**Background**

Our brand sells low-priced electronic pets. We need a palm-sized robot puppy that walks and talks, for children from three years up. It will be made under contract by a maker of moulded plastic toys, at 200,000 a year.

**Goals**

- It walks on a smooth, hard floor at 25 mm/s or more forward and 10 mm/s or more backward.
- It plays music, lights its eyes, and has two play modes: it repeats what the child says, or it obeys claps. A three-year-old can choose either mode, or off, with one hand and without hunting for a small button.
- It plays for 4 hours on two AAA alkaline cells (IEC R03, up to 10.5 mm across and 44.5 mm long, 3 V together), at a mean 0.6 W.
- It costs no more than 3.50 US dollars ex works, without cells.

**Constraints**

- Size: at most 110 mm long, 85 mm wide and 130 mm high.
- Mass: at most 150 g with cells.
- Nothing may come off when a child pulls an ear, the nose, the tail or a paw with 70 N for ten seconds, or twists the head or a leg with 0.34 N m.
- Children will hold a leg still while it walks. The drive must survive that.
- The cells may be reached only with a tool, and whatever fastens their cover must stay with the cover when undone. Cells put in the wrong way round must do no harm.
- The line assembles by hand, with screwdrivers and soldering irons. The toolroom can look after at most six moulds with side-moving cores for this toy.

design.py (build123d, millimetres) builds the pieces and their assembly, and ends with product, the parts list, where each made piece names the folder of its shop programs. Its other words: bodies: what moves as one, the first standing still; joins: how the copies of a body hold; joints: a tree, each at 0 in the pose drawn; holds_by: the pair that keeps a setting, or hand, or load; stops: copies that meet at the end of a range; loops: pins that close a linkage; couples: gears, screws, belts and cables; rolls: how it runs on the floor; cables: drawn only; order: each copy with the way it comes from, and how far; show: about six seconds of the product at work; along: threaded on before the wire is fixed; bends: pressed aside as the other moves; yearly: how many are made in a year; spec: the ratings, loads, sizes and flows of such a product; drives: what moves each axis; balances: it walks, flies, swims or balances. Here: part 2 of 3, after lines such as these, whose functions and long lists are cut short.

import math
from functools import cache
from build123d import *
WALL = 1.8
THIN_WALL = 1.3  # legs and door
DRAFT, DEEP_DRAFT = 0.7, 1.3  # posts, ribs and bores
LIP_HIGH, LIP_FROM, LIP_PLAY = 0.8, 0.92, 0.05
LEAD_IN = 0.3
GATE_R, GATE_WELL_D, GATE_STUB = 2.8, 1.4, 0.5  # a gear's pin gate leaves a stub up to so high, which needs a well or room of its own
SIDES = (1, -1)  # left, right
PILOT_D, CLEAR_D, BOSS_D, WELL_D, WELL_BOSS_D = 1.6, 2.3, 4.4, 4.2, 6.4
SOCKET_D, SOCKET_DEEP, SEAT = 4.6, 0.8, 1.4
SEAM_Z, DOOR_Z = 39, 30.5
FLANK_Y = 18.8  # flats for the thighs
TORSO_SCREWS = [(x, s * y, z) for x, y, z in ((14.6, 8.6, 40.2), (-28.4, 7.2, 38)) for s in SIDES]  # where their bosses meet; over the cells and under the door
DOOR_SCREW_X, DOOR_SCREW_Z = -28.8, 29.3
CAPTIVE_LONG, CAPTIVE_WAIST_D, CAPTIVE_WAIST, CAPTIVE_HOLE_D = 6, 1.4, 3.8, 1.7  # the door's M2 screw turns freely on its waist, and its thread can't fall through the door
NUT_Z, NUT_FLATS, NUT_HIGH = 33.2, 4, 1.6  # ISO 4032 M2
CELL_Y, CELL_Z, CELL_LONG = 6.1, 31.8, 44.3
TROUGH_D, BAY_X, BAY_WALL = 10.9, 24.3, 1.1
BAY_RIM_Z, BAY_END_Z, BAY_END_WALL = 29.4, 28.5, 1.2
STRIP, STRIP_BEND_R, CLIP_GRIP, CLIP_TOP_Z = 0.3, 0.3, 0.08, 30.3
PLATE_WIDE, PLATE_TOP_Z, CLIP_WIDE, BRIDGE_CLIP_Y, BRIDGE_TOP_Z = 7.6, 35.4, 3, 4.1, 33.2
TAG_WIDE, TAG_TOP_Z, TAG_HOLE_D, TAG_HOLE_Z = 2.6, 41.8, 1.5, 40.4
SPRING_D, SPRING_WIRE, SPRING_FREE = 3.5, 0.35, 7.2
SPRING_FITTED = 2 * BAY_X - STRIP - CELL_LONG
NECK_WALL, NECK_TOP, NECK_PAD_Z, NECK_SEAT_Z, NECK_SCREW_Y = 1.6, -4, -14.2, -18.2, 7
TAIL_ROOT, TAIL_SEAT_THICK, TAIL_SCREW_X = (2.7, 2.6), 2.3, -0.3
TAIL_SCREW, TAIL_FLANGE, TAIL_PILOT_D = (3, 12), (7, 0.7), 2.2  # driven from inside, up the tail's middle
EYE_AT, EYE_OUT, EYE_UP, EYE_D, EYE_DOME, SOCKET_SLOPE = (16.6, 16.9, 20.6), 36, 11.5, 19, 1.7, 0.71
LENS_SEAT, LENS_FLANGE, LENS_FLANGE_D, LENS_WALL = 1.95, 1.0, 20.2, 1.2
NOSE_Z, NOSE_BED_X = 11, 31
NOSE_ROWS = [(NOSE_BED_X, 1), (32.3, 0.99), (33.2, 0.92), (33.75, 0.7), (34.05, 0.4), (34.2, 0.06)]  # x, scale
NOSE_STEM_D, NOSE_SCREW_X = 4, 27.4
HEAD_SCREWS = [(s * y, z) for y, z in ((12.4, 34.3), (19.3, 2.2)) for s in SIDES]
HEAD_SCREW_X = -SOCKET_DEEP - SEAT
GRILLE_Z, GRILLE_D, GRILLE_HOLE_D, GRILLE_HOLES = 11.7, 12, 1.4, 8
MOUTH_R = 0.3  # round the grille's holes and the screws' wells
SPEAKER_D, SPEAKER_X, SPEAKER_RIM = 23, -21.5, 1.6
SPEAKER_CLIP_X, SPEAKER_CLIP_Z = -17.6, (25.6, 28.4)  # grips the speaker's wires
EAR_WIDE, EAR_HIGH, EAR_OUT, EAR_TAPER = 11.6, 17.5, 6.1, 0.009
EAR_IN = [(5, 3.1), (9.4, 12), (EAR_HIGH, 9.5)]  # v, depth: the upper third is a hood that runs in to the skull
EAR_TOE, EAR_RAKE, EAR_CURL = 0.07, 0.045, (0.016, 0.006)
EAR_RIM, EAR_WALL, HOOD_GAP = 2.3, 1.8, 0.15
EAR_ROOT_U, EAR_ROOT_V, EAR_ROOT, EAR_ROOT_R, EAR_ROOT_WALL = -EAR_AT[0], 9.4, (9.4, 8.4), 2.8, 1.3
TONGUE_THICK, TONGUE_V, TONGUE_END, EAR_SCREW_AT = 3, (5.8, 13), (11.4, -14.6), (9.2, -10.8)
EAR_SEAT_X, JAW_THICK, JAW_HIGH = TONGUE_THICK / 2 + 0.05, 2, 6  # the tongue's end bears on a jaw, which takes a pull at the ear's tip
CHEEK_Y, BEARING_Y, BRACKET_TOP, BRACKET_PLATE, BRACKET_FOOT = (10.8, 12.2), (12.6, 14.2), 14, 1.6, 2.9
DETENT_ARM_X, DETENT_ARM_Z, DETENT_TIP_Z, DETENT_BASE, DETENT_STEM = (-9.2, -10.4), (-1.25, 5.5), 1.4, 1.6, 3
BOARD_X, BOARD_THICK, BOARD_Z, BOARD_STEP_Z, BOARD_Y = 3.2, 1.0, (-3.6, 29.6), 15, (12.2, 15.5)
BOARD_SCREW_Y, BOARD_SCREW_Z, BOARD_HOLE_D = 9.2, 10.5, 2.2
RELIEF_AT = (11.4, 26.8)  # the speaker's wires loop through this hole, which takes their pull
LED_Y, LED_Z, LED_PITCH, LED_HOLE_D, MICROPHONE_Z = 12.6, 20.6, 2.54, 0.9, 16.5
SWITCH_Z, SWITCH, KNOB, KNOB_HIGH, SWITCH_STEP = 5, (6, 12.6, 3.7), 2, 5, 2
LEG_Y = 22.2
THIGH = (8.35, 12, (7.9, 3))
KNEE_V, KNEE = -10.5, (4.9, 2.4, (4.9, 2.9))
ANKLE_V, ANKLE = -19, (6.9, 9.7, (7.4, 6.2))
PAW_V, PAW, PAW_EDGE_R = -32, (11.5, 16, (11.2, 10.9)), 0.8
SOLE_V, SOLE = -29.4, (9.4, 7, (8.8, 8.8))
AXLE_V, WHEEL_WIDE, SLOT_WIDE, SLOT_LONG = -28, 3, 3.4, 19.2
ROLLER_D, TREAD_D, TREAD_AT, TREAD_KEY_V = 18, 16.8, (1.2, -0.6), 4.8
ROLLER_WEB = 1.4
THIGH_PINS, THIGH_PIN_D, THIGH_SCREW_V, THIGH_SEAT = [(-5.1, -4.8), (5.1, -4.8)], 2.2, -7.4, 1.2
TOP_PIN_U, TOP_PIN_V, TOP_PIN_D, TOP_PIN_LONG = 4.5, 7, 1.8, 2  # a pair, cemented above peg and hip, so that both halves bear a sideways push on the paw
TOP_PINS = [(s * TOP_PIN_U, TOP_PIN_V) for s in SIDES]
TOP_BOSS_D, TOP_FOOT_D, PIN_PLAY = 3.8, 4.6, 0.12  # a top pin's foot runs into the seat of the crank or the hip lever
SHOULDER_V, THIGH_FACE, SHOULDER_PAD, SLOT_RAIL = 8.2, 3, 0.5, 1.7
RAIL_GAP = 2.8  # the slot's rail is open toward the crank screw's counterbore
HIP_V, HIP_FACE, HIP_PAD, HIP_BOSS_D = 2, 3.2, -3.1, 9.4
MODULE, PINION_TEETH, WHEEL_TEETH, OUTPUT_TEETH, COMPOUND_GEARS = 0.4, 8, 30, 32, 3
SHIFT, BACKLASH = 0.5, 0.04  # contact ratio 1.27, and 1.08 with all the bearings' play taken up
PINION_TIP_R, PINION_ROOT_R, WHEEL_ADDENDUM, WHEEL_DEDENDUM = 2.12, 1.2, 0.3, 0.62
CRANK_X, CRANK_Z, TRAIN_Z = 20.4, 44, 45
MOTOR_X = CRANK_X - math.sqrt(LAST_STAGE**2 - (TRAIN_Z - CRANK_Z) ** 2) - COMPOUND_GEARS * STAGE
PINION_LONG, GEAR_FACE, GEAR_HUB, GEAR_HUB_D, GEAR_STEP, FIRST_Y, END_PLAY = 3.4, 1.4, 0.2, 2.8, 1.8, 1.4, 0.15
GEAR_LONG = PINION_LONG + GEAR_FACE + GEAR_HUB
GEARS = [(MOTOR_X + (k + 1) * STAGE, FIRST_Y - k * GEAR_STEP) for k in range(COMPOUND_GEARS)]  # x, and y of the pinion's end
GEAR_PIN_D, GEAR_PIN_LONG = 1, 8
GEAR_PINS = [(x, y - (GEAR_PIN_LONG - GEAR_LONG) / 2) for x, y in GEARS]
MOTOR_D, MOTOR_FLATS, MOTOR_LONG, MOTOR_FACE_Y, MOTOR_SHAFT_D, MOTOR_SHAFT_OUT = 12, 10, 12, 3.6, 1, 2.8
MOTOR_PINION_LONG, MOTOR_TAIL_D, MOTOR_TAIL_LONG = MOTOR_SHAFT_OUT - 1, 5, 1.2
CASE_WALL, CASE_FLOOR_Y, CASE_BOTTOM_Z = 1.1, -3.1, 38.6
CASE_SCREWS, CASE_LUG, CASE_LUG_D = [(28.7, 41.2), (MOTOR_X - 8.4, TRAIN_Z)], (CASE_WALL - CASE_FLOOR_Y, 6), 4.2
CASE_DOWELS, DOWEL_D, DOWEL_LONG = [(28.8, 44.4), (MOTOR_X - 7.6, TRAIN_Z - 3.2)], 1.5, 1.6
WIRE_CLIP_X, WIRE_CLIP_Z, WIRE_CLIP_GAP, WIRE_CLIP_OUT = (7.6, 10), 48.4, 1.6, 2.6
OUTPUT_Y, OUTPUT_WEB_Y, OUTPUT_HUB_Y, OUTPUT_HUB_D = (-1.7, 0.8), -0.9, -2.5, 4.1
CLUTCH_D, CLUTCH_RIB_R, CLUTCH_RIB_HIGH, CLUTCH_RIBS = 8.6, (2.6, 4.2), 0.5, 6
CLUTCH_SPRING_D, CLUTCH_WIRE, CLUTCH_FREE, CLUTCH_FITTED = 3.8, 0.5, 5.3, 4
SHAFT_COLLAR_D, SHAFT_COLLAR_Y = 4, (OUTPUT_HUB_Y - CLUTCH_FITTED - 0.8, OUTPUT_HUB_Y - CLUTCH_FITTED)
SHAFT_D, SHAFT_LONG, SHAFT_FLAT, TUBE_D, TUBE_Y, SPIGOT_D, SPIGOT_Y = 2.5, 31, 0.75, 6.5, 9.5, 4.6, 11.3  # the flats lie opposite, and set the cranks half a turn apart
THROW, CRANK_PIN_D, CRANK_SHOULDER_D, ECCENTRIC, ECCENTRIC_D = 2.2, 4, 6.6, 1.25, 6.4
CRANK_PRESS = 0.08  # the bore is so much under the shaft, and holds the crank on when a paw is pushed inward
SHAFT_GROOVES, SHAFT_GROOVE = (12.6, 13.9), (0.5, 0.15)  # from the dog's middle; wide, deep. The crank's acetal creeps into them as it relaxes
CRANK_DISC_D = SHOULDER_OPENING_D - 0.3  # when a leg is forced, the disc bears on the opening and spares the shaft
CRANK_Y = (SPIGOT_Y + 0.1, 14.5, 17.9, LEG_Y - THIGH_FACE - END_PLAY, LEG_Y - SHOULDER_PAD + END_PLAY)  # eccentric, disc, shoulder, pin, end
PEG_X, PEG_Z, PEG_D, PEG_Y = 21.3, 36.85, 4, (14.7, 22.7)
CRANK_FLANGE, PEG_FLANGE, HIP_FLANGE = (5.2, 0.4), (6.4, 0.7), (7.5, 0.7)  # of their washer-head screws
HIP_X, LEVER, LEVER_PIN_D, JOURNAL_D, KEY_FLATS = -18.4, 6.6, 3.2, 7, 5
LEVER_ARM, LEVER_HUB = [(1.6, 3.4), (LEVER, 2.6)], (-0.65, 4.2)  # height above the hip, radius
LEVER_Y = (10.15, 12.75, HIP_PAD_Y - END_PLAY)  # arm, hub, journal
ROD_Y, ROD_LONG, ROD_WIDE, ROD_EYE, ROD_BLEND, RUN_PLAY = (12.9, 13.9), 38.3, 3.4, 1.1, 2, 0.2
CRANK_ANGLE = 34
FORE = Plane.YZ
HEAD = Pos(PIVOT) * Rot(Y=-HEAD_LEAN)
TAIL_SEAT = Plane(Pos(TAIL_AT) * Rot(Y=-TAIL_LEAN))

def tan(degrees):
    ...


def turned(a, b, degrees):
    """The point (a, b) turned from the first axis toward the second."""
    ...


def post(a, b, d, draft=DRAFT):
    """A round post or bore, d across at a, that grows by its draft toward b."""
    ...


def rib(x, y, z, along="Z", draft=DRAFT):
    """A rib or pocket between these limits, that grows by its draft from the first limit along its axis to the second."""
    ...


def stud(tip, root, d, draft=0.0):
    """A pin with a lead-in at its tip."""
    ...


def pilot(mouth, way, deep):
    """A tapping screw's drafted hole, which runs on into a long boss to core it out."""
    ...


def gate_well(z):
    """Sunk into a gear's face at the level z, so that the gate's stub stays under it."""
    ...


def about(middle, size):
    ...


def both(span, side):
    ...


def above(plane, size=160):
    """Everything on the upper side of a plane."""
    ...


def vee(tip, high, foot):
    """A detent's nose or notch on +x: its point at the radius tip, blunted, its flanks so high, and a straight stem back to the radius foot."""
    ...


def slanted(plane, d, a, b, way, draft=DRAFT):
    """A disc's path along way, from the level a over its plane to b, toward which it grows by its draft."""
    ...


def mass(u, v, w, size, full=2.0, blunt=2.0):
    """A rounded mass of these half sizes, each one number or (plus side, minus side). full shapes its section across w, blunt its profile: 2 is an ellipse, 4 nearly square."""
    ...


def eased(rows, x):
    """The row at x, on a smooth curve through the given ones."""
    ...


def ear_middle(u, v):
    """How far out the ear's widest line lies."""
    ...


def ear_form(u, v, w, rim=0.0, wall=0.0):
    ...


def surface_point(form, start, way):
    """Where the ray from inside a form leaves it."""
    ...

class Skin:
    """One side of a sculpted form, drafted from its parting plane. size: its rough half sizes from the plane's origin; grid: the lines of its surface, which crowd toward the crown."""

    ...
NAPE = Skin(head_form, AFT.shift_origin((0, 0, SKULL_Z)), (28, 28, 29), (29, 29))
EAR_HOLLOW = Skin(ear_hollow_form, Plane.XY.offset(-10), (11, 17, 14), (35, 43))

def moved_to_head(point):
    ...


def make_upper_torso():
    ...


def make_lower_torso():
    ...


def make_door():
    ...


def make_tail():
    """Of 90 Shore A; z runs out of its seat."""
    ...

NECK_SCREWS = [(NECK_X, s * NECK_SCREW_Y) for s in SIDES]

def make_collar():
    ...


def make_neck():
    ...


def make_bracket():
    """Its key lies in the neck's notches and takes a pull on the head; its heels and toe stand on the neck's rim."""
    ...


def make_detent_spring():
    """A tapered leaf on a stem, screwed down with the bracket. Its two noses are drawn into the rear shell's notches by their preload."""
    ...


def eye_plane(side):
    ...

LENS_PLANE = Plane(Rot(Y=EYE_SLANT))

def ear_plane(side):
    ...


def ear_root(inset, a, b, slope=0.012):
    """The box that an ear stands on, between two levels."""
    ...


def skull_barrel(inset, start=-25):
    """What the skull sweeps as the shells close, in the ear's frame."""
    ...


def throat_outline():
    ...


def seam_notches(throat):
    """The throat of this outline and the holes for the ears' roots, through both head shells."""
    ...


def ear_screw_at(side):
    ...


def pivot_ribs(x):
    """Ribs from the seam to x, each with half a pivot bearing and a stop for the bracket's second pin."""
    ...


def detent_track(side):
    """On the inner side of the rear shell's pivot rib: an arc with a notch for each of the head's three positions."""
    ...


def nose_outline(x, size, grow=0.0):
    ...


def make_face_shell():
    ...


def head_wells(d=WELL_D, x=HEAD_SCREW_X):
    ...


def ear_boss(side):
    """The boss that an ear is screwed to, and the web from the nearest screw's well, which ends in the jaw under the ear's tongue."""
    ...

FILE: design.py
def make_rear_shell():
    axis = lambda a, b, d, draft: post((a, 0, GRILLE_Z), (b, 0, GRILLE_Z), d, draft)
    ring = axis(SPEAKER_X + 2, -32, SPEAKER_D + 2.2, 2 * DEEP_DRAFT).cut(axis(SPEAKER_X, 0, SPEAKER_D + 0.1, 0), axis(SPEAKER_X, -33, SPEAKER_D - 2, -2 * DEEP_DRAFT))
    with BuildPart() as shell:
        add(NAPE.body())
        add([NAPE.body(WALL), NAPE.rebate()], mode=Mode.SUBTRACT)
        bosses = [post((-0.02, y, z), (-30, y, z), WELL_BOSS_D).cut(NAPE.plug(LIP_FROM - 0.2, -1, LIP_HIGH + 0.1).cut(NAPE.plug(WALL + 0.15, -2, 2))) for y, z in HEAD_SCREWS]
        clip = [rib((SPEAKER_CLIP_X, -30), about(s * (WIRE_CLIP_GAP + 1) / 2, 1), SPEAKER_CLIP_Z, "X") for s in SIDES]
        for feature in NAPE.trimmed(bosses + pivot_ribs(-30) + [detent_track(s) for s in SIDES] + clip + [ring]):
            add(feature)
        add(seam_notches(throat_outline()), mode=Mode.SUBTRACT)
        for feature in NAPE.trimmed(ear_boss(1) + ear_boss(-1)):
            add(feature)
        add(head_wells(), mode=Mode.SUBTRACT)
        add([post((-SOCKET_DEEP, y, z), (1, y, z), SOCKET_D, 0) for y, z in HEAD_SCREWS], mode=Mode.SUBTRACT)
        add([post((-4, y, z), (1, y, z), CLEAR_D, 0) for y, z in HEAD_SCREWS], mode=Mode.SUBTRACT)
        with BuildSketch(Plane.YZ.offset(SPEAKER_X)):
            with Locations((0, GRILLE_Z)):
                Circle(GRILLE_HOLE_D / 2)
                with PolarLocations(GRILLE_D / 2, GRILLE_HOLES):
                    Circle(GRILLE_HOLE_D / 2)
        extrude(amount=-12, mode=Mode.SUBTRACT)
        fillet([edge for mouth in max(shell.faces(), key=lambda face: face.area).inner_wires() for edge in mouth.edges()], MOUTH_R)
    return shell.part


def lens_dome(wall=0.0):
    radius = ((EYE_D / 2) ** 2 + EYE_DOME**2) / (2 * EYE_DOME)
    return Solid.make_sphere(radius - wall, Plane(LENS_PLANE.z_dir * (EYE_DOME - radius), x_dir=-LENS_PLANE.z_dir, z_dir=(0, 1, 0)))


def make_eye_lens():
    """Smoked, so that the lamp behind it shows. Z is the head's forward direction."""
    path = lambda d, a, b, draft=DRAFT: slanted(LENS_PLANE, d, a, b, (0, 0, 1), draft)
    with BuildPart() as lens:
        add(path(EYE_D - 0.22, 2, -LENS_SEAT))
        add(lens_dome(), mode=Mode.INTERSECT)
        add(path(LENS_FLANGE_D, -LENS_SEAT - LENS_FLANGE, -LENS_SEAT, 0))
        add(path(EYE_D - 2.7, 2, -5).intersect(lens_dome(LENS_WALL)), mode=Mode.SUBTRACT)
    return lens.part


def make_nose():
    with BuildPart() as nose:
        add(Solid.make_loft([nose_outline(x, size) for x, size in NOSE_ROWS]))
        add(post((NOSE_SCREW_X + 0.05, 0, NOSE_Z), (NOSE_BED_X + 0.5, 0, NOSE_Z), NOSE_STEM_D))
        add(post((NOSE_SCREW_X, 0, NOSE_Z), (NOSE_SCREW_X + 5.6, 0, NOSE_Z), PILOT_D, 0), mode=Mode.SUBTRACT)
    return nose.part


def ear_section(v):
    rays = [turned(1, 0, 15 * k) for k in range(24)]
    spots = [surface_point(ear_form, (EAR_RAKE * v, v, 0), (EAR_WIDE * c, 0, (eased(EAR_IN, v)[0] if s < 0 else EAR_OUT) * s)) for c, s in rays]
    return Wire([Edge.make_spline([(u, v, w + ear_middle(u, v)) for u, v, w in spots], periodic=True, parameters=list(range(25)))])


def ear_screw_hole(a=-5, b=5):
    at = lambda u: (EAR_ROOT_U + u, *EAR_SCREW_AT)
    return post(at(a), at(b), CLEAR_D - 0.1, 0)


@cache
def make_right_ear():
    levels = [EAR_HIGH * math.copysign(abs(math.sin(math.radians(a))) ** 0.85, a) for a in range(-87, 88, 6)]
    top, end = TONGUE_END
    tongue = rib(about(EAR_ROOT_U, TONGUE_THICK), TONGUE_V, (end, 6)).cut(above(Plane((0, top, end), z_dir=(0, 2, -1))))
    with BuildPart() as ear:
        add(Solid.make_loft([ear_section(v) for v in levels]))
        add(EAR_HOLLOW.body(level=0), mode=Mode.SUBTRACT)
        add(Location(ear_plane(-1)).inverse() * NAPE.body(-HOOD_GAP), mode=Mode.SUBTRACT)
        add(skull_barrel(-2 * HOOD_GAP, -0.1), mode=Mode.SUBTRACT)
        box = ear_root(0, -12, 6).cut(ear_root(EAR_ROOT_WALL, -13, 7, -0.012), skull_barrel(WALL + 0.5))
        for feature in (box, tongue):
            add(feature.cut(EAR_HOLLOW.parted(EAR_WALL / 2, -0.1)[1]))
        add(ear_screw_hole(), mode=Mode.SUBTRACT)
    return ear.part


def make_left_ear():
    with BuildPart() as ear:
        add(make_right_ear().mirror(Plane.XZ))
    return ear.part


# ---------------------------------------------------------------- legs: x forward, y up the leg, each half on +z of its seam


@cache
def leg_skins(inner):
    def lobe(v, size, full, blunt, upright=True):
        a, b, c = size[0], size[1], size[2][inner]
        standing = lambda x, y, z, wall: mass(x, z, y - v, (a - wall, c - wall, b - wall), full, blunt)
        lying = lambda x, y, z, wall: mass(x, y - v, z, (a - wall, b - wall, c - wall), full, blunt)
        return Skin(standing if upright else lying, Plane((0, v, 0)), (a, b, c), (19, 19))

    return lobe(0, THIGH, 2.1, 4 if inner else 2.5, upright=False), lobe(ANKLE_V, ANKLE, 2.9, 2.6), lobe(PAW_V, PAW, 2.8, 2.2), lobe(SOLE_V, SOLE, 2, 2), lobe(KNEE_V, KNEE, 2.4, 4)


@cache
def leg_body(inner, wall=0.0):
    """Thigh, knee, ankle, bell-shaped paw and domed sole; with a wall, the room inside them."""
    thigh, ankle, paw, sole, knee = leg_skins(inner)
    with BuildPart() as leg:
        add(paw.body(wall))
        add(above(Plane((0, PAW_V + wall, 0), z_dir=(0, -1, tan(1)))), mode=Mode.SUBTRACT)
        if not wall:
            fillet(max(leg.faces().filter_by(GeomType.PLANE).sort_by(Axis.Y)[0].edges(), key=lambda e: e.length), PAW_EDGE_R)
        for skin in (sole, ankle, thigh):
            add(skin.body(wall))
        add(rib((-2, 2), about(KNEE_V, 6), (-0.1, 2.3 - inner - wall / 2), draft=-2) if wall else knee.body())
    return leg.part


def wheel_slot():
    return rib(about(0, SLOT_LONG), (PAW_V + 3, PAW_V - 8), (-1, SLOT_WIDE / 2), draft=0)


def paw_well(d=WELL_D, z=SLOT_WIDE / 2 + SOCKET_DEEP + SEAT):
    return post((0, AXLE_V, z), (0, AXLE_V, 14), d)


def thigh_well(d=WELL_D, z=THIGH_SEAT):
    return post((0, THIGH_SCREW_V, z), (0, THIGH_SCREW_V, 6), d)


@cache
def leg_shell(inner):
    with BuildPart() as shell:
        add(leg_body(inner))
        add([leg_body(inner, THIN_WALL), wheel_slot()], mode=Mode.SUBTRACT)
    return shell.part


@cache
def outer_leg():
    """The outer half: the axle for the wheel, which takes the paw's screw, and a boss and four sockets in the thigh."""
    thigh, _, paw, *_ = leg_skins(0)
    end = -SLOT_WIDE / 2 - SOCKET_DEEP
    with BuildPart() as half:
        add(leg_shell(0))
        add(paw.trimmed([post((0, AXLE_V, SLOT_WIDE / 2), (0, AXLE_V, 14), BOSS_D + 1)], THIN_WALL / 2))
        add(stud((0, AXLE_V, end), (0, AXLE_V, 2), BOSS_D - 0.04, DRAFT))
        add(thigh.trimmed([post((x, y, 0), (x, y, 10), THIGH_PIN_D + 2) for x, y in THIGH_PINS] + [post((0, THIGH_SCREW_V, 0), (0, THIGH_SCREW_V, 10), BOSS_D)], THIN_WALL / 2))
        add(thigh.trimmed([post((x, y, 0), (x, y, 10), TOP_BOSS_D) for x, y in TOP_PINS], THIN_WALL / 2))
        add([pilot((0, AXLE_V, end), (0, 0, 1), 11.6), pilot((0, THIGH_SCREW_V, 0), (0, 0, 1), 5.8)], mode=Mode.SUBTRACT)
        add([post((x, y, 0), (x, y, 4), THIGH_PIN_D + PIN_PLAY, 0) for x, y in THIGH_PINS], mode=Mode.SUBTRACT)
        add([post((x, y, 0), (x, y, TOP_PIN_LONG + 0.2), TOP_PIN_D + PIN_PLAY, 0) for x, y in TOP_PINS], mode=Mode.SUBTRACT)
    return half.part


def key_section(tip, root, play=0.0):
    """The hip's two-flat key, or its hole, drafted toward the tip."""
    return post((0, 0, tip), (0, 0, root), JOURNAL_D - 0.4 + play).intersect(rib(about(0, KEY_FLATS + play), about(0, JOURNAL_D + 1), (tip, root)))[0]


def peg_slot(grow, a, b):
    """The peg's way in a front thigh, grown all round, between two levels."""
    with BuildPart() as slot:
        with BuildSketch(Plane.XY.offset(a)):
            with Locations((0, SHOULDER_V - math.hypot(PEG_X - CRANK_X, CRANK_Z - PEG_Z))):
                SlotCenterToCenter(2 * THROW + RUN_PLAY, PEG_D + RUN_PLAY + 2 * grow, rotation=90)
        extrude(amount=b - a)
    return slot.part


@cache
def inner_leg(front):
    """The inner half: the paw screw's well, pins in the thigh, and the seat for the crank or the hip lever.
    A front one is screwed to its crank and its peg, which share a sideways load, before the outer half goes on."""
    thigh, _, paw, *_ = leg_skins(1)
    pad = lambda y, a, b, d: post((0, y, a), (0, y, b), d, 0)
    with BuildPart() as half:
        add(leg_shell(1))
        add(paw.trimmed([post((0, AXLE_V, SLOT_WIDE / 2), (0, AXLE_V, 14), WELL_BOSS_D)], THIN_WALL / 2))
        for x, y in THIGH_PINS:
            add(thigh.trimmed([post((x, y, 0), (x, y, 6), THIGH_PIN_D + 1.2, 0)], THIN_WALL / 2) + [stud((x, y, -2.8), (x, y, 1), THIGH_PIN_D)])
        for x, y in TOP_PINS:
            add(thigh.trimmed([post((x, y, 0), (x, y, 6), TOP_FOOT_D, 0)], THIN_WALL / 2) + [stud((x, y, -TOP_PIN_LONG), (x, y, 1), TOP_PIN_D)])
        if front:
            add(thigh.trimmed([peg_slot(SLOT_RAIL, LEG_Y - PEG_Y[1] + END_PLAY, 6), pad(THIGH_SCREW_V, 0, 6, BOSS_D - 1)], THIN_WALL / 2))
            add(thigh.trimmed([rib(about(0, 2 * TOP_PIN_U), (TOP_PIN_V, THIGH[1]), (SHOULDER_PAD, 6), draft=0)], THIN_WALL / 2))
            add([stud((0, THIGH_SCREW_V, -2.8), (0, THIGH_SCREW_V, 1), PILOT_D - PIN_PLAY), stud((0, SHOULDER_V, THIGH_FACE), (0, SHOULDER_V, SHOULDER_PAD), CRANK_PIN_D + 2.2)])
            add([pad(SHOULDER_V, 0, 4, CRANK_PIN_D + RUN_PLAY), pad(SHOULDER_V, -1, SHOULDER_PAD, CRANK_FLANGE[0] + 0.3), peg_slot(0, -1, 4)], mode=Mode.SUBTRACT)
            add(rib(about(0, RAIL_GAP), (0, SHOULDER_V), (SHOULDER_PAD, -1)), mode=Mode.SUBTRACT)
            key = AXLE_V + TREAD_KEY_V
            add(paw.trimmed([post((0, key, -1), (0, key, 14), 1.6), rib((-0.5, 0.5), (key, AXLE_V + 2.6), (SLOT_WIDE / 2 + 0.3, 14))], THIN_WALL / 2))
        else:
            add(thigh.trimmed([post((0, THIGH_SCREW_V, 0), (0, THIGH_SCREW_V, 6), WELL_BOSS_D - 0.4)], THIN_WALL / 2))
            add(post((0, HIP_V, HIP_PAD), (0, HIP_V, HIP_FACE), HIP_BOSS_D))
            add([key_section(HIP_PAD, 4, 0.1).translate((0, HIP_V, 0)), thigh_well(), pad(THIGH_SCREW_V, 0, 3, CLEAR_D)], mode=Mode.SUBTRACT)
        add([paw_well(), pad(AXLE_V, 0, SLOT_WIDE / 2 + SOCKET_DEEP, SOCKET_D), pad(AXLE_V, 0, 5, CLEAR_D)], mode=Mode.SUBTRACT)
    return half.part


def make_outer_leg():
    return outer_leg()


def make_inner_front_leg():
    return inner_leg(True)


def make_inner_hind_leg():
    return inner_leg(False)


def make_roller():
    r, bore, half = ROLLER_D / 2, (BOSS_D + RUN_PLAY) / 2, WHEEL_WIDE / 2
    with BuildPart() as roller:
        with BuildSketch(Plane.XZ) as section:
            side = [(bore, half), (bore + 1.2, half), (bore + 1.4, ROLLER_WEB / 2), (r - 1.8, ROLLER_WEB / 2), (r - 1.6, half), (r, half)]
            Polygon(*[(x, -z) for x, z in side], *side[::-1], align=None)
            fillet(section.vertices().group_by(Axis.X)[-1], 0.5)
        revolve(axis=Axis.Z)
    return roller.part


def make_tread():
    """A hard wheel that can't turn, keyed between the paw's bosses. The returning paw, which bears less weight, must slide, so it isn't rubber."""
    with BuildPart() as tread:
        with Locations(TREAD_AT):
            Cylinder(TREAD_D / 2, WHEEL_WIDE)
        fillet(tread.edges().filter_by(GeomType.CIRCLE), 0.8)
        Cylinder(WELL_BOSS_D / 2, SLOT_WIDE - 0.1)
        Hole((BOSS_D + RUN_PLAY) / 2)
        with Locations((0, TREAD_KEY_V)):
            Hole(0.9)
    return tread.part


# ---------------------------------------------------------------- drive: turning pieces have their axis along z


def gear_outline(teeth):
    """Involute teeth of 20 degrees, the first on +x; pinions are shifted out and wheels in."""
    shift = SHIFT if teeth == PINION_TEETH else -SHIFT
    pitch = MODULE * teeth / 2
    base = pitch * math.cos(math.radians(20))
    root, tip = (PINION_ROOT_R, PINION_TIP_R) if teeth == PINION_TEETH else (pitch - WHEEL_DEDENDUM, pitch + WHEEL_ADDENDUM)
    involute = lambda r: math.sqrt(max(r / base, 1) ** 2 - 1) - math.acos(min(base / r, 1))
    half = lambda r: math.degrees((MODULE * (math.pi / 2 + 2 * shift * tan(20)) - BACKLASH) / (2 * pitch) + involute(pitch) - involute(r))
    low, edges = max(base, root), []
    for k in range(teeth):
        at = lambda r, way, tooth=k: turned(r, 0, 360 * tooth / teeth + way * half(r))
        for way in (-1, 1):
            edges.append(Edge.make_three_point_arc(at(low, way), at((low + tip) / 2, way), at(tip, way)))
            edges.append(Edge.make_line(at(root, way), at(low, way)))
        edges += [Edge.make_line(at(tip, -1), at(tip, 1)), Edge.make_line(at(root, 1), at(root, -1, k + 1))]
    return Face(Wire(edges))


def make_pinion():
    with BuildPart() as pinion:
        extrude(gear_outline(PINION_TEETH), MOTOR_PINION_LONG, dir=(0, 0, 1))
        Hole((MOTOR_SHAFT_D - 0.02) / 2)  # the shaft's knurl cuts into it
    return pinion.part


def make_compound_gear():
    with BuildPart() as gear:
        extrude(gear_outline(PINION_TEETH), PINION_LONG, dir=(0, 0, 1))
        extrude(gear_outline(WHEEL_TEETH).translate((0, 0, PINION_LONG)), GEAR_FACE, dir=(0, 0, 1))
        add(post((0, 0, PINION_LONG), (0, 0, GEAR_LONG), GEAR_HUB_D, 0))
        add(gate_well(PINION_LONG + GEAR_FACE), mode=Mode.SUBTRACT)
        Hole((GEAR_PIN_D + 0.1) / 2)
    return gear.part


def clutch_ribs(count, inner, outer):
    """Radial ribs of V section, that stand on the output gear's web."""
    section = Plane((inner, 0, 0), x_dir=(0, 0, 1), z_dir=(1, 0, 0)) * vee(OUTPUT_WEB_Y + CLUTCH_RIB_HIGH, CLUTCH_RIB_HIGH, OUTPUT_WEB_Y - 0.2)
    return [place * Solid.extrude(section, (outer - inner, 0, 0)) for place in PolarLocations(0, count)]


def make_output_gear():
    """It turns and slides freely on the shaft; the clutch's disc lies in its recess."""
    back, front = OUTPUT_Y
    with BuildPart() as gear:
        extrude(gear_outline(OUTPUT_TEETH).translate((0, 0, back)), front - back, dir=(0, 0, 1))
        add(post((0, 0, OUTPUT_WEB_Y), (0, 0, front), CLUTCH_D + 0.4, 3), mode=Mode.SUBTRACT)
        add(clutch_ribs(CLUTCH_RIBS, *CLUTCH_RIB_R))
        add(post((0, 0, OUTPUT_HUB_Y), (0, 0, back), OUTPUT_HUB_D, 0))
        Hole((SHAFT_D + 0.1) / 2)
    return gear.part

def make_clutch():
    with BuildPart() as clutch:
        add(post((0, 0, OUTPUT_WEB_Y + 0.05), (0, 0, OUTPUT_Y[1]), CLUTCH_D, 0))
        add(clutch_ribs(2 * CLUTCH_RIBS, CLUTCH_RIB_R[0] - RUN_PLAY, CLUTCH_D), mode=Mode.SUBTRACT)
        add(gate_well(OUTPUT_Y[1]), mode=Mode.SUBTRACT)
        Hole((SHAFT_D - 0.06) / 2)  # the shaft's knurl cuts into it
    return clutch.part


def shaft_flat(side, tight=0.0):
    """What is missing from the round at one end of the shaft, on the side of that crank's pin."""
    return rib(about(0, 2 * SHAFT_D), both((SHAFT_FLAT - tight, SHAFT_D), side), both((CRANK_Y[0] - 0.05, SHAFT_LONG), side), draft=0)


def make_crank_shaft():
    with BuildPart() as shaft:
        Cylinder(SHAFT_D / 2, SHAFT_LONG)
        chamfer(shaft.edges().filter_by(GeomType.CIRCLE), LEAD_IN)
        add([shaft_flat(s) for s in SIDES], mode=Mode.SUBTRACT)
        wide, deep = SHAFT_GROOVE
        core = post((0, 0, -SHAFT_LONG), (0, 0, SHAFT_LONG), SHAFT_D - 2 * deep, 0)
        add([post((0, 0, s * z), (0, 0, s * (z + wide)), SHAFT_D + 1, 0).cut(core) for s in SIDES for z in SHAFT_GROOVES], mode=Mode.SUBTRACT)
        add(post(*((0, 0, z) for z in SHAFT_COLLAR_Y), SHAFT_COLLAR_D, 0))
    return shaft.part


def make_crank():
    """z is the distance from the dog's middle; the pin lies on +y, the eccentric for the rod opposite.
    The shoulder keeps the leg off the flank, and the screw runs on past the pin's root."""
    eccentric, disc, shoulder, pin, end = CRANK_Y
    with BuildPart() as bore:
        add(post((0, 0, eccentric), (0, 0, SHAFT_LONG / 2), SHAFT_D - CRANK_PRESS, 0))
        add(shaft_flat(1, CRANK_PRESS / 2), mode=Mode.SUBTRACT)
    with BuildPart() as crank:
        add(stud((0, -ECCENTRIC, eccentric), (0, -ECCENTRIC, disc), ECCENTRIC_D))
        add(post((0, 0, shoulder), (0, 0, disc), CRANK_DISC_D - 0.08))
        with BuildSketch(Plane.XY.offset(shoulder)):
            Circle(CRANK_DISC_D / 2 - 0.1)
            with Locations((0, THROW)):
                Circle(CRANK_SHOULDER_D / 2, mode=Mode.INTERSECT)
        extrude(amount=pin - shoulder)
        add(stud((0, THROW, end), (0, THROW, pin), CRANK_PIN_D - 0.06, DRAFT))
        add(bore.part, mode=Mode.SUBTRACT)
        chamfer(crank.faces().sort_by(Axis.Z)[0].inner_wires()[0].edges(), LEAD_IN)
        add(post((0, THROW, end), (0, THROW, end - 6.5), PILOT_D, 0), mode=Mode.SUBTRACT)
    return crank.part


ROD_EYES = [(0, ECCENTRIC_D + RUN_PLAY), (-ROD_LONG, LEVER_PIN_D + RUN_PLAY)]  # x, bore


def rod_outline():
    with BuildSketch() as outline:
        with Locations((-ROD_LONG / 2, 0)):
            Rectangle(ROD_LONG, ROD_WIDE)
        for x, d in ROD_EYES:
            with Locations((x, 0)):
                Circle(d / 2 + ROD_EYE)
        fillet([v for v in outline.vertices() if abs(v.Y) > 1], ROD_BLEND)
    return outline.sketch


def make_rod():
    with BuildPart() as rod:
        extrude(rod_outline(), (ROD_Y[1] - ROD_Y[0]) / 2, both=True)
        for x, d in ROD_EYES:
            with Locations((x, 0)):
                Hole(d / 2)
    return rod.part


def make_hip_lever():
    """z is the distance from the dog's middle; the arm points along +y. The screw runs through the key and the journal."""
    arm, hub, journal = LEVER_Y
    shoulder, end = LEG_Y - HIP_FACE, LEG_Y - HIP_PAD - END_PLAY
    (low, wide), (high, narrow) = LEVER_ARM
    slope = math.degrees(math.asin((wide - narrow) / (high - low)))
    with BuildPart() as lever:
        with BuildSketch(Plane.XY.offset(arm)):
            for y, r in LEVER_ARM:
                with Locations((0, y)):
                    Circle(r)
            flank = [(turned(r, 0, slope)[0], y + turned(r, 0, slope)[1]) for y, r in LEVER_ARM]
            Polygon(*flank, *[(-x, y) for x, y in flank[::-1]], align=None)
        extrude(amount=hub - arm)
        add([post((0, LEVER_HUB[0], hub), (0, LEVER_HUB[0], journal), 2 * LEVER_HUB[1], 0), stud((0, LEVER, journal - 0.05), (0, LEVER, hub), LEVER_PIN_D)])
        add([post((0, 0, journal), (0, 0, shoulder), JOURNAL_D, -DRAFT), key_section(end, shoulder)])
        add([post((0, low / 2, arm), (0, low / 2, hub + 1), 2.8, -2), post((0, 0, end), (0, 0, journal - 0.7), PILOT_D + 0.12, -DRAFT)], mode=Mode.SUBTRACT)
    return lever.part


GEAR_ROOM = {teeth: MODULE * teeth + 2 * WHEEL_ADDENDUM + 0.5 for teeth in (WHEEL_TEETH, OUTPUT_TEETH)}


def across(x, z, a, b, d, draft=0.0):
    """A post or bore across the torso, from y = a to b."""
    return post((x, a, z), (x, b, z), d, draft)


def motor_room(a, b, grow, draft):
    return across(MOTOR_X, TRAIN_Z, a, b, MOTOR_D + 2 * grow, draft).intersect(rib(about(MOTOR_X, MOTOR_FLATS + 2 * grow), (a, b), about(TRAIN_Z, 20), "Y", draft))


def drums(side):
    """The round rooms of a case half: x, z, diameter, and the y of the floor, which steps with the gears in the left half."""
    floors = [y + GEAR_LONG + END_PLAY if side > 0 else CASE_FLOOR_Y for _, y in GEARS]
    rooms = [(x, TRAIN_Z, GEAR_ROOM[WHEEL_TEETH], floor) for (x, _), floor in zip(GEARS, floors)] + [(CRANK_X, CRANK_Z, GEAR_ROOM[OUTPUT_TEETH], floors[-1])]
    return rooms + [(MOTOR_X, TRAIN_Z, 2 * PINION_TIP_R + 0.6, floors[0] + GATE_STUB)] * (side > 0)


@cache
def case_room(side):
    """All that is hollow in a half of the gear case. It is open below, where the bay's roof closes it."""
    back = MOTOR_FACE_Y - (side < 0) * MOTOR_LONG
    with BuildPart() as room:
        for x, z, d, floor in drums(side):
            add(across(x, z, floor, -side, d, DRAFT))
            if x > MOTOR_X:
                add(rib(about(x, 9), (floor, -side), (30, 42), "Y"))
        if side < 0:
            add(motor_room(back, 2, CASE_WALL, DRAFT), mode=Mode.SUBTRACT)
            add(across(MOTOR_X, TRAIN_Z, back - MOTOR_TAIL_LONG - 0.3, 0, MOTOR_TAIL_D + RUN_PLAY))
        add(motor_room(back, -side, 0.03, DRAFT))
        add(rib((MOTOR_X - 3, MOTOR_X + (3 if side < 0 else 6)), (back, -side), (30, 42), "Y"))
        add(across(CRANK_X, CRANK_Z, side * (0.4 - SHAFT_COLLAR_Y[0]), -side, SHAFT_COLLAR_D + 0.4, DRAFT))
        add(across(CRANK_X, CRANK_Z, side * (SPIGOT_Y - 2.8), -side, SHAFT_D + 0.5, DRAFT))
    return room.part


def case_half(side):
    """Two dowels of the right half set the left one over the gears' pins; both screws' heads lie level with the drums."""
    wall, out = 2 * CASE_WALL, CASE_FLOOR_Y - CASE_WALL
    ends = [(x, y + (side > 0) * GEAR_PIN_LONG) for x, y in GEAR_PINS]
    with BuildPart() as case:
        for x, z, d, floor in drums(side):
            add(across(x, z, floor + side * CASE_WALL, 0, d + wall, DRAFT))
        add(motor_room(MOTOR_FACE_Y + CASE_WALL if side > 0 else out, 0, CASE_WALL + 0.1, DRAFT))
        if side < 0:  # the strap behind the motor, and the clip for the wires
            add(rib(about(MOTOR_X, MOTOR_FLATS + wall), (MOTOR_FACE_Y - MOTOR_LONG - CASE_WALL, -1), about(TRAIN_Z, 3.6), "Y"))
            add([rib(WIRE_CLIP_X, (out - WIRE_CLIP_OUT, out), about(WIRE_CLIP_Z + s * (WIRE_CLIP_GAP + 1) / 2, 1), "Y", 0) for s in SIDES])
        add(above(Plane((0, 0, CASE_BOTTOM_Z), z_dir=(0, side * tan(DRAFT), -1))), mode=Mode.SUBTRACT)
        add(across(CRANK_X, CRANK_Z, side * TUBE_Y, side, TUBE_D, DRAFT))
        add(stud((CRANK_X, side * SPIGOT_Y, CRANK_Z), (CRANK_X, side * TUBE_Y, CRANK_Z), SPIGOT_D))
        add([across(x, z, side * CASE_LUG[side > 0], 0, CASE_LUG_D, DRAFT) for x, z in CASE_SCREWS])
        add([across(x, z, side * (DOWEL_LONG + 1.2), 0, DOWEL_D + 2) for x, z in CASE_DOWELS])
        add([across(x, TRAIN_Z, y + side, y - side, 3, 0) for x, y in ends if side * y > -CASE_FLOOR_Y])
        add(case_room(side), mode=Mode.SUBTRACT)
        if side < 0:  # bosses for the gears' pins
            add([across(x, TRAIN_Z, y - END_PLAY, CASE_FLOOR_Y - 0.5, GEAR_HUB_D, DRAFT) for x, y in GEARS])
            add([stud((x, DOWEL_LONG, z), (x, 0, z), DOWEL_D) for x, z in CASE_DOWELS])
        else:
            add([across(x, z, 0, DOWEL_LONG + 0.2, DOWEL_D + 0.1) for x, z in CASE_DOWELS], mode=Mode.SUBTRACT)
        add([across(x, TRAIN_Z, y + 0.05 * side, y - 6 * side, GEAR_PIN_D + 0.02, 0) for x, y in ends], mode=Mode.SUBTRACT)
        add(across(CRANK_X, CRANK_Z, 0, side * 12, SHAFT_D + 0.1), mode=Mode.SUBTRACT)
        add([across(x, z, 0, side * 7, PILOT_D - 0.04 if side > 0 else CLEAR_D - 0.1, DRAFT) for x, z in CASE_SCREWS], mode=Mode.SUBTRACT)
    return case.part


def make_left_case():
    return case_half(1)


def make_right_case():
    return case_half(-1)


# ---------------------------------------------------------------- contacts, springs and board


def clip(y):
    """The foot of a contact, a spring clip round the bay's end wall, whose tapered lug leads it on. x = 0 is the wall's inner face, and the cell lies toward -x."""
    gap, r = BAY_END_WALL - CLIP_GRIP, STRIP_BEND_R
    with BuildPart() as foot:
        with BuildSketch(Plane.XZ.offset(-y)) as section:
            for grow, mode in ((STRIP, Mode.ADD), (0, Mode.SUBTRACT)):
                with Locations((gap / 2, BAY_END_Z - r - grow)):
                    RectangleRounded(gap + 2 * grow, 8, r + grow, align=(Align.CENTER, Align.MIN), mode=mode)
            with Locations((0, CLIP_TOP_Z)):
                Rectangle(8, 10, align=(Align.CENTER, Align.MIN), mode=Mode.SUBTRACT)
        extrude(amount=CLIP_WIDE / 2, both=True)
    return foot.part


PLATE_LOW_Z = BAY_END_Z + 0.4
CONTACT_PLATE = [(CLIP_WIDE / 2, PLATE_LOW_Z), (PLATE_WIDE / 2, PLATE_LOW_Z), (PLATE_WIDE / 2, PLATE_TOP_Z), (TAG_WIDE / 2, PLATE_TOP_Z), (TAG_WIDE / 2, TAG_TOP_Z)]
BRIDGE_PLATE = [(CELL_Y + PLATE_WIDE / 2, PLATE_LOW_Z), (CELL_Y + PLATE_WIDE / 2, PLATE_TOP_Z), (CELL_Y - PLATE_WIDE / 2, PLATE_TOP_Z), (CELL_Y - PLATE_WIDE / 2, BRIDGE_TOP_Z)]
BRIDGE_CLIPS = [-BRIDGE_CLIP_Y, BRIDGE_CLIP_Y]
TAG_HOLE, SPRING_SEAT = (TAG_HOLE_Z, TAG_HOLE_D), (CELL_Z, SPRING_D - 0.04)  # z, diameter


def contact(half_outline, clips, holes):
    feet = [clip(y) for y in clips]
    with BuildPart() as part:
        with BuildSketch(Plane.YZ):
            Polygon(*half_outline, *[(-y, z) for y, z in half_outline[::-1]], align=None)
        extrude(amount=-STRIP)
        add(feet)
        add([post((-1, y, z), (0.1, y, z), d, 0) for y, z, d in holes], mode=Mode.SUBTRACT)
    return part.part


def make_plus_contact():
    return contact(CONTACT_PLATE, [0], [(0, *TAG_HOLE)])


def make_minus_contact():
    return contact(CONTACT_PLATE, [0], [(0, *TAG_HOLE), (0, *SPRING_SEAT)])


def make_bridge_contact():
    return contact(BRIDGE_PLATE, BRIDGE_CLIPS, [(CELL_Y, *SPRING_SEAT)])


def coil(d, wire, long):
    with BuildPart() as spring:
        with BuildSketch():
            Circle(d / 2)
            Circle(d / 2 - wire, mode=Mode.SUBTRACT)
        extrude(amount=long)
    return spring.part


def make_cell_spring():
    return coil(SPRING_D, SPRING_WIRE, SPRING_FITTED)


def make_clutch_spring():
    return coil(CLUTCH_SPRING_D, CLUTCH_WIRE, CLUTCH_FITTED)


BOARD_OUTLINE = [(s * y, z) for s in SIDES for y, z in [(BOARD_Y[0], BOARD_Z[0]), (BOARD_Y[0], BOARD_STEP_Z - 1), (BOARD_Y[1], BOARD_STEP_Z + 2), (BOARD_Y[1], LED_Z), (BOARD_Y[1] - 3, BOARD_Z[1])][::s]]


def make_board():
    """x is the dog's left, y up; the top faces forward."""
    with BuildPart() as board:
        with BuildSketch():
            Polygon(*BOARD_OUTLINE, align=None)
            with Locations(RELIEF_AT, *[(s * BOARD_SCREW_Y, BOARD_SCREW_Z) for s in SIDES]):
                Circle(BOARD_HOLE_D / 2, mode=Mode.SUBTRACT)
            with Locations(*[(s * LED_Y, LED_Z + t * LED_PITCH / 2) for s in SIDES for t in SIDES]):
                Circle(LED_HOLE_D / 2, mode=Mode.SUBTRACT)
        extrude(amount=BOARD_THICK)
    return board.part


# ---------------------------------------------------------------- bought parts


def turned_part(profile):
    with BuildPart() as part:
        with BuildSketch(Plane.XZ):
            Polygon(*profile, align=None)
        revolve(axis=Axis.Z)
    return part.part


def make_screw(d, long, flange=None, waist=None):
    """Pan head with a cross recess: a tapping screw, with a flange (across, thick) if that is given, or a captive machine screw with a waist (across, long)."""
    r, high = 0.95 * d, 0.83 * d
    head = [(flange[0] / 2, 0), (flange[0] / 2, flange[1]), (0.8 * d, flange[1]), (0.8 * d, 0.55 * d)] if flange else [(r, 0), (r, 0.48 * d)]
    shank = [(0.4 * d, -long), (d / 2, 0.1 * d - long), (d / 2, -waist[1]), (waist[0] / 2, -waist[1]), (waist[0] / 2, 0)] if waist else [(0.1 * d, -long), (d / 2, 0.8 * d - long), (d / 2, 0)]
    blank = turned_part([(0, -long), *shank, *head, (0.65 * d, high), (0, high)])
    with BuildPart() as screw:
        add(blank)
        add([rib(about(0, a * d), about(0, b * d), (high, 0.35 * d), draft=-8) for a, b in ((1, 0.25), (0.25, 1))], mode=Mode.SUBTRACT)
    return screw.part


def make_nut():
    with BuildPart() as nut:
        with BuildSketch():
            RegularPolygon(NUT_FLATS / 2, 6, major_radius=False)
        extrude(amount=NUT_HIGH)
        Hole(1)
    return nut.part


def make_motor_can():
    with BuildPart() as can:
        with BuildSketch():
            Circle(MOTOR_D / 2)
            Rectangle(MOTOR_FLATS, MOTOR_D, mode=Mode.INTERSECT)
        extrude(amount=-MOTOR_LONG)
        add([post((0, 0, 0), (0, 0, 0.8), 4, 0), post((0, 0, -MOTOR_LONG), (0, 0, -MOTOR_LONG - MOTOR_TAIL_LONG), MOTOR_TAIL_D, 0)])
        add([rib((-0.7, 0.7), about(s * 3.8, 0.3), (-MOTOR_LONG, -MOTOR_LONG - 1.3), draft=0) for s in SIDES])
        add(post((0, 0, 1), (0, 0, 1 - MOTOR_LONG), MOTOR_SHAFT_D + 0.06, 0), mode=Mode.SUBTRACT)
    return can.part


def make_motor_shaft():
    return turned_part([(0, 1.05 - MOTOR_LONG), (MOTOR_SHAFT_D / 2, 1.05 - MOTOR_LONG), (MOTOR_SHAFT_D / 2, MOTOR_SHAFT_OUT), (0, MOTOR_SHAFT_OUT)])


def make_gear_pin():
    r = GEAR_PIN_D / 2
    return turned_part([(0, 0), (r - 0.1, 0), (r, 0.1), (r, GEAR_PIN_LONG - 0.1), (r - 0.1, GEAR_PIN_LONG), (0, GEAR_PIN_LONG)])


def make_cell():
    return turned_part([(0, 0), (4.75, 0), (5.15, 0.5), (5.15, 42.6), (4.75, 43.1), (1.85, 43.1), (1.85, CELL_LONG), (0, CELL_LONG)])


def make_speaker():
    r = SPEAKER_D / 2
    return turned_part([(0, 0.6), (r - 1.4, 0.6), (r - 1.4, 0), (r, 0), (r, SPEAKER_RIM), (r - 2, SPEAKER_RIM), (6.5, 3), (6.5, 4.8), (0, 4.8)])


def make_microphone():
    return turned_part([(0, 0), (3, 0), (3, 2.5), (2.8, 2.7), (0, 2.7)])


def make_led():
    with BuildPart() as led:
        add([post((0, 0, 0), (0, 0, 1), 3.8, 0), post((0, 0, 1), (0, 0, 3.7), 3, 0)])
        with Locations((0, 0, 3.7)):
            Sphere(1.5)
        add([rib(about(s * LED_PITCH / 2, 0.5), about(0, 0.5), (0, -4), draft=0) for s in SIDES])
    return led.part


def make_switch_body():
    wide, long, high = SWITCH
    with BuildPart() as body:
        Box(wide, long, high, align=(Align.CENTER, Align.CENTER, Align.MIN))
        add(rib(about(0, 4.1), about(0, 6 + 2 * SWITCH_STEP + 0.3), (1.2, high - 0.4), draft=0), mode=Mode.SUBTRACT)
        add(rib(about(0, KNOB + 0.1), about(0, KNOB + 2 * SWITCH_STEP + 0.3), (2, high), draft=0), mode=Mode.SUBTRACT)
    return body.part


def make_switch_slider():
    with BuildPart() as slider:
        add(rib(about(0, 4), about(0, 6), (1.22, SWITCH[2] - 0.42), draft=0))
        add(rib(about(0, KNOB), about(0, KNOB), (2, SWITCH[2] + KNOB_HIGH), draft=0))
    return slider.part


# ---------------------------------------------------------------- the pose


def facing(way, x, y, z, swing=0.0):
    """A place whose z runs across the dog, to the left (1) or right (-1), and whose y points up, swung back by an angle."""
    ahead, up = turned(0, 1, swing)
    return Location(Plane((x, y, z), x_dir=Vector(ahead, 0, up).cross(Vector(0, way, 0)), z_dir=(0, way, 0)))


def on_axis(x, y, z, tooth=0.0):
    """A gear's place, with its first tooth at that angle above forward."""
    ahead, up = turned(1, 0, tooth)
    return Location(Plane((x, y, z), x_dir=(ahead, 0, up), z_dir=(0, 1, 0)))


def crank_swing(side):
    return -CRANK_ANGLE + (180 if side < 0 else 0)


def on_crank(side, radius):
    ahead, up = turned(0, radius, crank_swing(side))
    return CRANK_X + ahead, CRANK_Z + up


def front_leg(side, way=1):
    """The place of an outer (1) or inner (-1) half: it hangs on the crank pin, and its slot lies on the peg."""
    x, z = on_crank(side, THROW)
    return facing(side * way, x, side * LEG_Y, z, math.degrees(math.atan2(PEG_X - x, z - PEG_Z))) * Pos(0, -SHOULDER_V)


def hip_swing(side):
    x, z = on_crank(side, -ECCENTRIC)
    span = math.hypot(x - HIP_X, z - SEAM_Z)
    return math.degrees(math.atan2(z - SEAM_Z, x - HIP_X) + math.acos((span**2 + LEVER**2 - ROD_LONG**2) / (2 * span * LEVER))) - 90


def lever_pin(side):
    ahead, up = turned(0, LEVER, hip_swing(side))
    return HIP_X + ahead, SEAM_Z + up


def hind_leg(side, way=1):
    return facing(side * way, HIP_X, side * LEG_Y, SEAM_Z, hip_swing(side)) * Pos(0, -HIP_V)


def rod_place(side):
    (x, z), (back_x, back_z) = on_crank(side, -ECCENTRIC), lever_pin(side)
    return facing(-1, x, side * sum(ROD_Y) / 2, z, math.degrees(math.atan2(z - back_z, x - back_x)))


def meshed(wheel_tooth):
    """The tooth angle of the pinion that lies level behind a wheel."""
    return 180 / PINION_TEETH - (wheel_tooth - 180) % (360 / WHEEL_TEETH) * WHEEL_TEETH / PINION_TEETH


OUTPUT_TOOTH = math.degrees(math.atan2(TRAIN_Z - CRANK_Z, GEARS[-1][0] - CRANK_X))
TEETH = [OUTPUT_TOOTH + 180 + 180 / PINION_TEETH]  # of the motor's pinion and the compound gears
for _ in GEARS:
    TEETH.insert(0, meshed(TEETH[0]))
BOARD = HEAD * Location(FORE.offset(BOARD_X))
BOARD_TOP = BOARD * Pos(0, 0, BOARD_THICK)
DOWN, FORWARD, BACKWARD = Rot(X=180), Rot(Y=90), Rot(Y=-90)
LEGS = [(leg, s) for leg in (front_leg, hind_leg) for s in SIDES]
CELL_END = BAY_X - STRIP
FLANGED_SCREWS = {"Nose": (2, 5, (5.5, 0.4)), "Hip": (2, 10, HIP_FLANGE), "Crank": (2, 6, CRANK_FLANGE), "Peg": (2, 8, PEG_FLANGE), "Tail": (*TAIL_SCREW, TAIL_FLANGE)}

if __name__ == "__main__":
    longest_screw, long_screw, short_screw = make_screw(2, 10), make_screw(2, 8), make_screw(2, 6)
    nose_screw, hip_screw, crank_screw, peg_screw, tail_screw = (make_screw(*size) for size in FLANGED_SCREWS.values())
    outer, inner_front, inner_hind, roller, tread = make_outer_leg(), make_inner_front_leg(), make_inner_hind_leg(), make_roller(), make_tread()
    lens, gear, gear_pin, crank, rod, lever = make_eye_lens(), make_compound_gear(), make_gear_pin(), make_crank(), make_rod(), make_hip_lever()
    spring, cell, led = make_cell_spring(), make_cell(), make_led()
    lens_place = lambda s: Location(Plane(eye_plane(s).origin, x_dir=(0, eye_plane(s).z_dir.Y, eye_plane(s).z_dir.Z), z_dir=(1, 0, 0)))
    assembly = Compound(children=[
        Pos() * make_lower_torso(),  # Lower torso-1
        Pos() * make_upper_torso(),  # Upper torso-1
        Pos() * make_door(),  # Battery door-1
        Location(TAIL_SEAT) * make_tail(),  # Tail-1
        HEAD * make_collar(),  # Collar-1
        HEAD * make_neck(),  # Neck-1
        HEAD * make_bracket(),  # Neck bracket-1
        HEAD * make_detent_spring(),  # Detent spring-1
        HEAD * make_face_shell(),  # Face shell-1
        HEAD * make_rear_shell(),  # Rear head shell-1
        HEAD * make_nose(),  # Nose-1
        *[HEAD * lens_place(s) * lens for s in SIDES],  # Eye lens
        HEAD * Location(ear_plane(1)) * make_left_ear(),  # Left ear-1
        HEAD * Location(ear_plane(-1)) * make_right_ear(),  # Right ear-1
        *[leg(s) * outer for leg, s in LEGS],  # Outer leg half
        *[front_leg(s, -1) * inner_front for s in SIDES],  # Inner front leg half
        *[hind_leg(s, -1) * inner_hind for s in SIDES],  # Inner hind leg half
        *[front_leg(s, -s) * Pos(0, AXLE_V) * tread for s in SIDES],  # Tread
        *[hind_leg(s) * Pos(0, AXLE_V) * roller for s in SIDES],  # Roller
        Pos() * make_left_case(),  # Left gear case-1
        Pos() * make_right_case(),  # Right gear case-1
        on_axis(MOTOR_X, MOTOR_FACE_Y, TRAIN_Z) * make_motor_can(),  # Motor can-1
        on_axis(MOTOR_X, MOTOR_FACE_Y, TRAIN_Z) * make_motor_shaft(),  # Motor shaft-1
        on_axis(MOTOR_X, MOTOR_FACE_Y + 1, TRAIN_Z, TEETH[0]) * make_pinion(),  # Pinion-1
        *[on_axis(x, y, TRAIN_Z, tooth) * gear for (x, y), tooth in zip(GEARS, TEETH[1:])],  # Compound gear
        on_axis(CRANK_X, 0, CRANK_Z, OUTPUT_TOOTH) * make_output_gear(),  # Output gear-1
        on_axis(CRANK_X, 0, CRANK_Z, OUTPUT_TOOTH) * make_clutch(),  # Clutch-1
        on_axis(CRANK_X, SHAFT_COLLAR_Y[1], CRANK_Z) * make_clutch_spring(),  # Clutch spring-1
        *[on_axis(x, y, TRAIN_Z) * gear_pin for x, y in GEAR_PINS],  # Gear pin
        facing(1, CRANK_X, 0, CRANK_Z, crank_swing(1)) * make_crank_shaft(),  # Crank shaft-1
        *[facing(s, CRANK_X, 0, CRANK_Z, crank_swing(s)) * crank for s in SIDES],  # Crank
        *[rod_place(s) * rod for s in SIDES],  # Connecting rod
        *[facing(s, HIP_X, 0, SEAM_Z, hip_swing(s)) * lever for s in SIDES],  # Hip lever
        Pos(-BAY_X, CELL_Y) * Rot(Z=180) * make_plus_contact(),  # Plus contact-1
        Pos(-BAY_X, -CELL_Y) * Rot(Z=180) * make_minus_contact(),  # Minus contact-1
        Pos(BAY_X, 0) * make_bridge_contact(),  # Bridge contact-1
        *[Pos(s * BAY_X, s * CELL_Y, CELL_Z) * Rot(Y=-90 * s) * spring for s in SIDES],  # Cell spring
        *[Pos(s * (CELL_LONG - CELL_END), s * CELL_Y, CELL_Z) * Rot(Y=-90 * s) * cell for s in SIDES],  # Cell
        BOARD * make_board(),  # Board-1
        BOARD_TOP * Pos(0, SWITCH_Z) * make_switch_body(),  # Switch body-1
        BOARD_TOP * Pos(0, SWITCH_Z) * make_switch_slider(),  # Switch slider-1
        BOARD_TOP * Pos(0, MICROPHONE_Z) * make_microphone(),  # Microphone-1
        *[BOARD_TOP * Pos(s * LED_Y, LED_Z) * Rot(Z=90) * led for s in SIDES],  # Eye LED
        HEAD * Pos(SPEAKER_X, 0, GRILLE_Z) * FORWARD * make_speaker(),  # Speaker-1
        *[Pos(x, y, z - SEAT) * DOWN * long_screw for x, y, z in TORSO_SCREWS],  # Torso screw
        *[HEAD * Pos(HEAD_SCREW_X, y, z) * BACKWARD * long_screw for y, z in HEAD_SCREWS],  # Head screw
        *[HEAD * Pos(EAR_SEAT_X, *ear_screw_at(s)) * FORWARD * long_screw for s in SIDES],  # Ear screw
        *[HEAD * Pos(x, y, NECK_SEAT_Z) * DOWN * long_screw for x, y in NECK_SCREWS],  # Neck screw
        *[HEAD * Pos(x, y, NECK_TOP + BRACKET_FOOT + DETENT_BASE) * longest_screw for x, y in NECK_SCREWS],  # Bracket screw
        *[BOARD_TOP * Pos(s * BOARD_SCREW_Y, BOARD_SCREW_Z) * short_screw for s in SIDES],  # Board screw
        *[facing(-1, x, -CASE_LUG[0], z) * longest_screw for x, z in CASE_SCREWS],  # Case screw
        *[leg(s, -1) * Pos(0, AXLE_V, SLOT_WIDE / 2 + SOCKET_DEEP + SEAT) * short_screw for leg, s in LEGS],  # Paw screw
        *[hind_leg(s, -1) * Pos(0, THIGH_SCREW_V, THIGH_SEAT) * short_screw for s in SIDES],  # Thigh screw
        Pos(DOOR_SCREW_X, 0, DOOR_SCREW_Z) * DOWN * make_screw(2, CAPTIVE_LONG, waist=(CAPTIVE_WAIST_D, CAPTIVE_WAIST)),  # Door screw-1
        Pos(DOOR_SCREW_X, 0, NUT_Z) * make_nut(),  # Door nut-1
        Location(TAIL_SEAT) * Pos(TAIL_SCREW_X, 0, -TAIL_SEAT_THICK) * DOWN * tail_screw,  # Tail screw-1
        *[facing(s, PEG_X, s * PEG_Y[1], PEG_Z) * peg_screw for s in SIDES],  # Peg screw
        *[hind_leg(s) * Pos(0, HIP_V, -HIP_PAD) * hip_screw for s in SIDES],  # Hip screw
        HEAD * Pos(NOSE_SCREW_X, 0, NOSE_Z) * BACKWARD * nose_screw,  # Nose screw-1
        *[front_leg(s) * Pos(0, SHOULDER_V, CRANK_Y[-1] - LEG_Y) * crank_screw for s in SIDES],  # Crank screw
    ])


# ---------------------------------------------------------------- the product

WHITE, BLUE, NATURAL = "#f1eff5 plastic", "#4a9ff0 plastic", "#f4f1e6 plastic"
ACROSS = [0, -1, 0]  # a positive turn swings a paw forward and lifts the nose
UP, HEAD_AHEAD, HEAD_UP = [0, 0, 1], list(Plane(HEAD).x_dir), list(Plane(HEAD).z_dir)
LEFT_EAR = Plane(HEAD * Location(ear_plane(1)))
STRIDE, BACK_STRIDE = 40, 23  # what it gains in a turn of the crank on a smooth floor; on a rubber mat 27 and 23
GEAR_NAMES = ["first gear", "second gear", "third gear"]
EFFICIENCY, CLUTCH_TORQUE = 0.88 ** (COMPOUND_GEARS + 1), 0.04
NAMED_SIDES = [("left", 1, 1), ("right", -1, 2)]  # name, side, copy
MOTOR = "N10 motor 3 V 0.3 W 12000 rpm, knurled shaft, without gearbox"
SLIDE_SWITCH = "slide switch 2P3T 1 A with detents"


def made(name, material, finish, **more):
    return {name: {"folder": name.lower().replace(" ", "_"), "material": material, "finish": finish, **more}}


def special_screw(name, d, pitch, start, long):
    thread = {"male": True, "d": d, "pitch": pitch, "from": [0, 0, -start], "to": [0, 0, -long]}
    return {"bought": name, "material": "steel", "finish": "zinc steel", "threads": [thread]}


def copies(name, count):
    return [f"{name}-{k + 1}" for k in range(count)]


def put(names, way, travel):
    return {"put": [names] if isinstance(names, str) else names, "from": list(way), "travel": travel}


def opposite(way):
    return [-v for v in way]


def in_head(*point):
    return list(moved_to_head(point))


def hinge(name, on, moves, x, y, z, **more):
    return {"name": name, "type": "hinge", "on": on, "moves": moves, "at": [x, y, z], "axis": ACROSS, **more}


def side_joints(name, s):
    (pin_x, pin_z), (rod_x, rod_z) = on_crank(s, THROW), on_crank(s, -ECCENTRIC)
    return [
        hinge(f"{name} shoulder", "crank", f"{name} front leg", pin_x, s * (LEG_Y - THIGH_FACE + 1), pin_z),
        hinge(f"{name} rod", "crank", f"{name} rod", rod_x, s * sum(ROD_Y) / 2, rod_z),
        hinge(f"{name} hip", "torso", f"{name} hind leg", HIP_X, s * (FLANK_Y - WALL), SEAM_Z),
        hinge(f"{name} roller", f"{name} hind leg", f"{name} roller", *(hind_leg(s) * Pos(0, AXLE_V)).position),
    ]


def side_loops(name, s):
    x, z = lever_pin(s)
    return [
        {"between": [f"{name} front leg", "torso"], "type": "slot", "at": [PEG_X, s * (LEG_Y - THIGH_FACE + 0.8), PEG_Z], "axis": ACROSS, "along": list(Plane(front_leg(s)).y_dir)},
        {"between": [f"{name} rod", f"{name} hind leg"], "at": [x, s * sum(ROD_Y) / 2, z], "axis": ACROSS},
    ]


def side_bodies(name, k):
    return {
        f"{name} front leg": [f"Outer leg half-{k}", f"Inner front leg half-{k}", f"Tread-{k}", f"Paw screw-{k}"],
        f"{name} hind leg": [f"Outer leg half-{k + 2}", f"Inner hind leg half-{k}", f"Hip lever-{k}", f"Hip screw-{k}", f"Paw screw-{k + 2}", f"Thigh screw-{k}"],
        f"{name} rod": [f"Connecting rod-{k}"],
        f"{name} roller": [f"Roller-{k}"],
    }
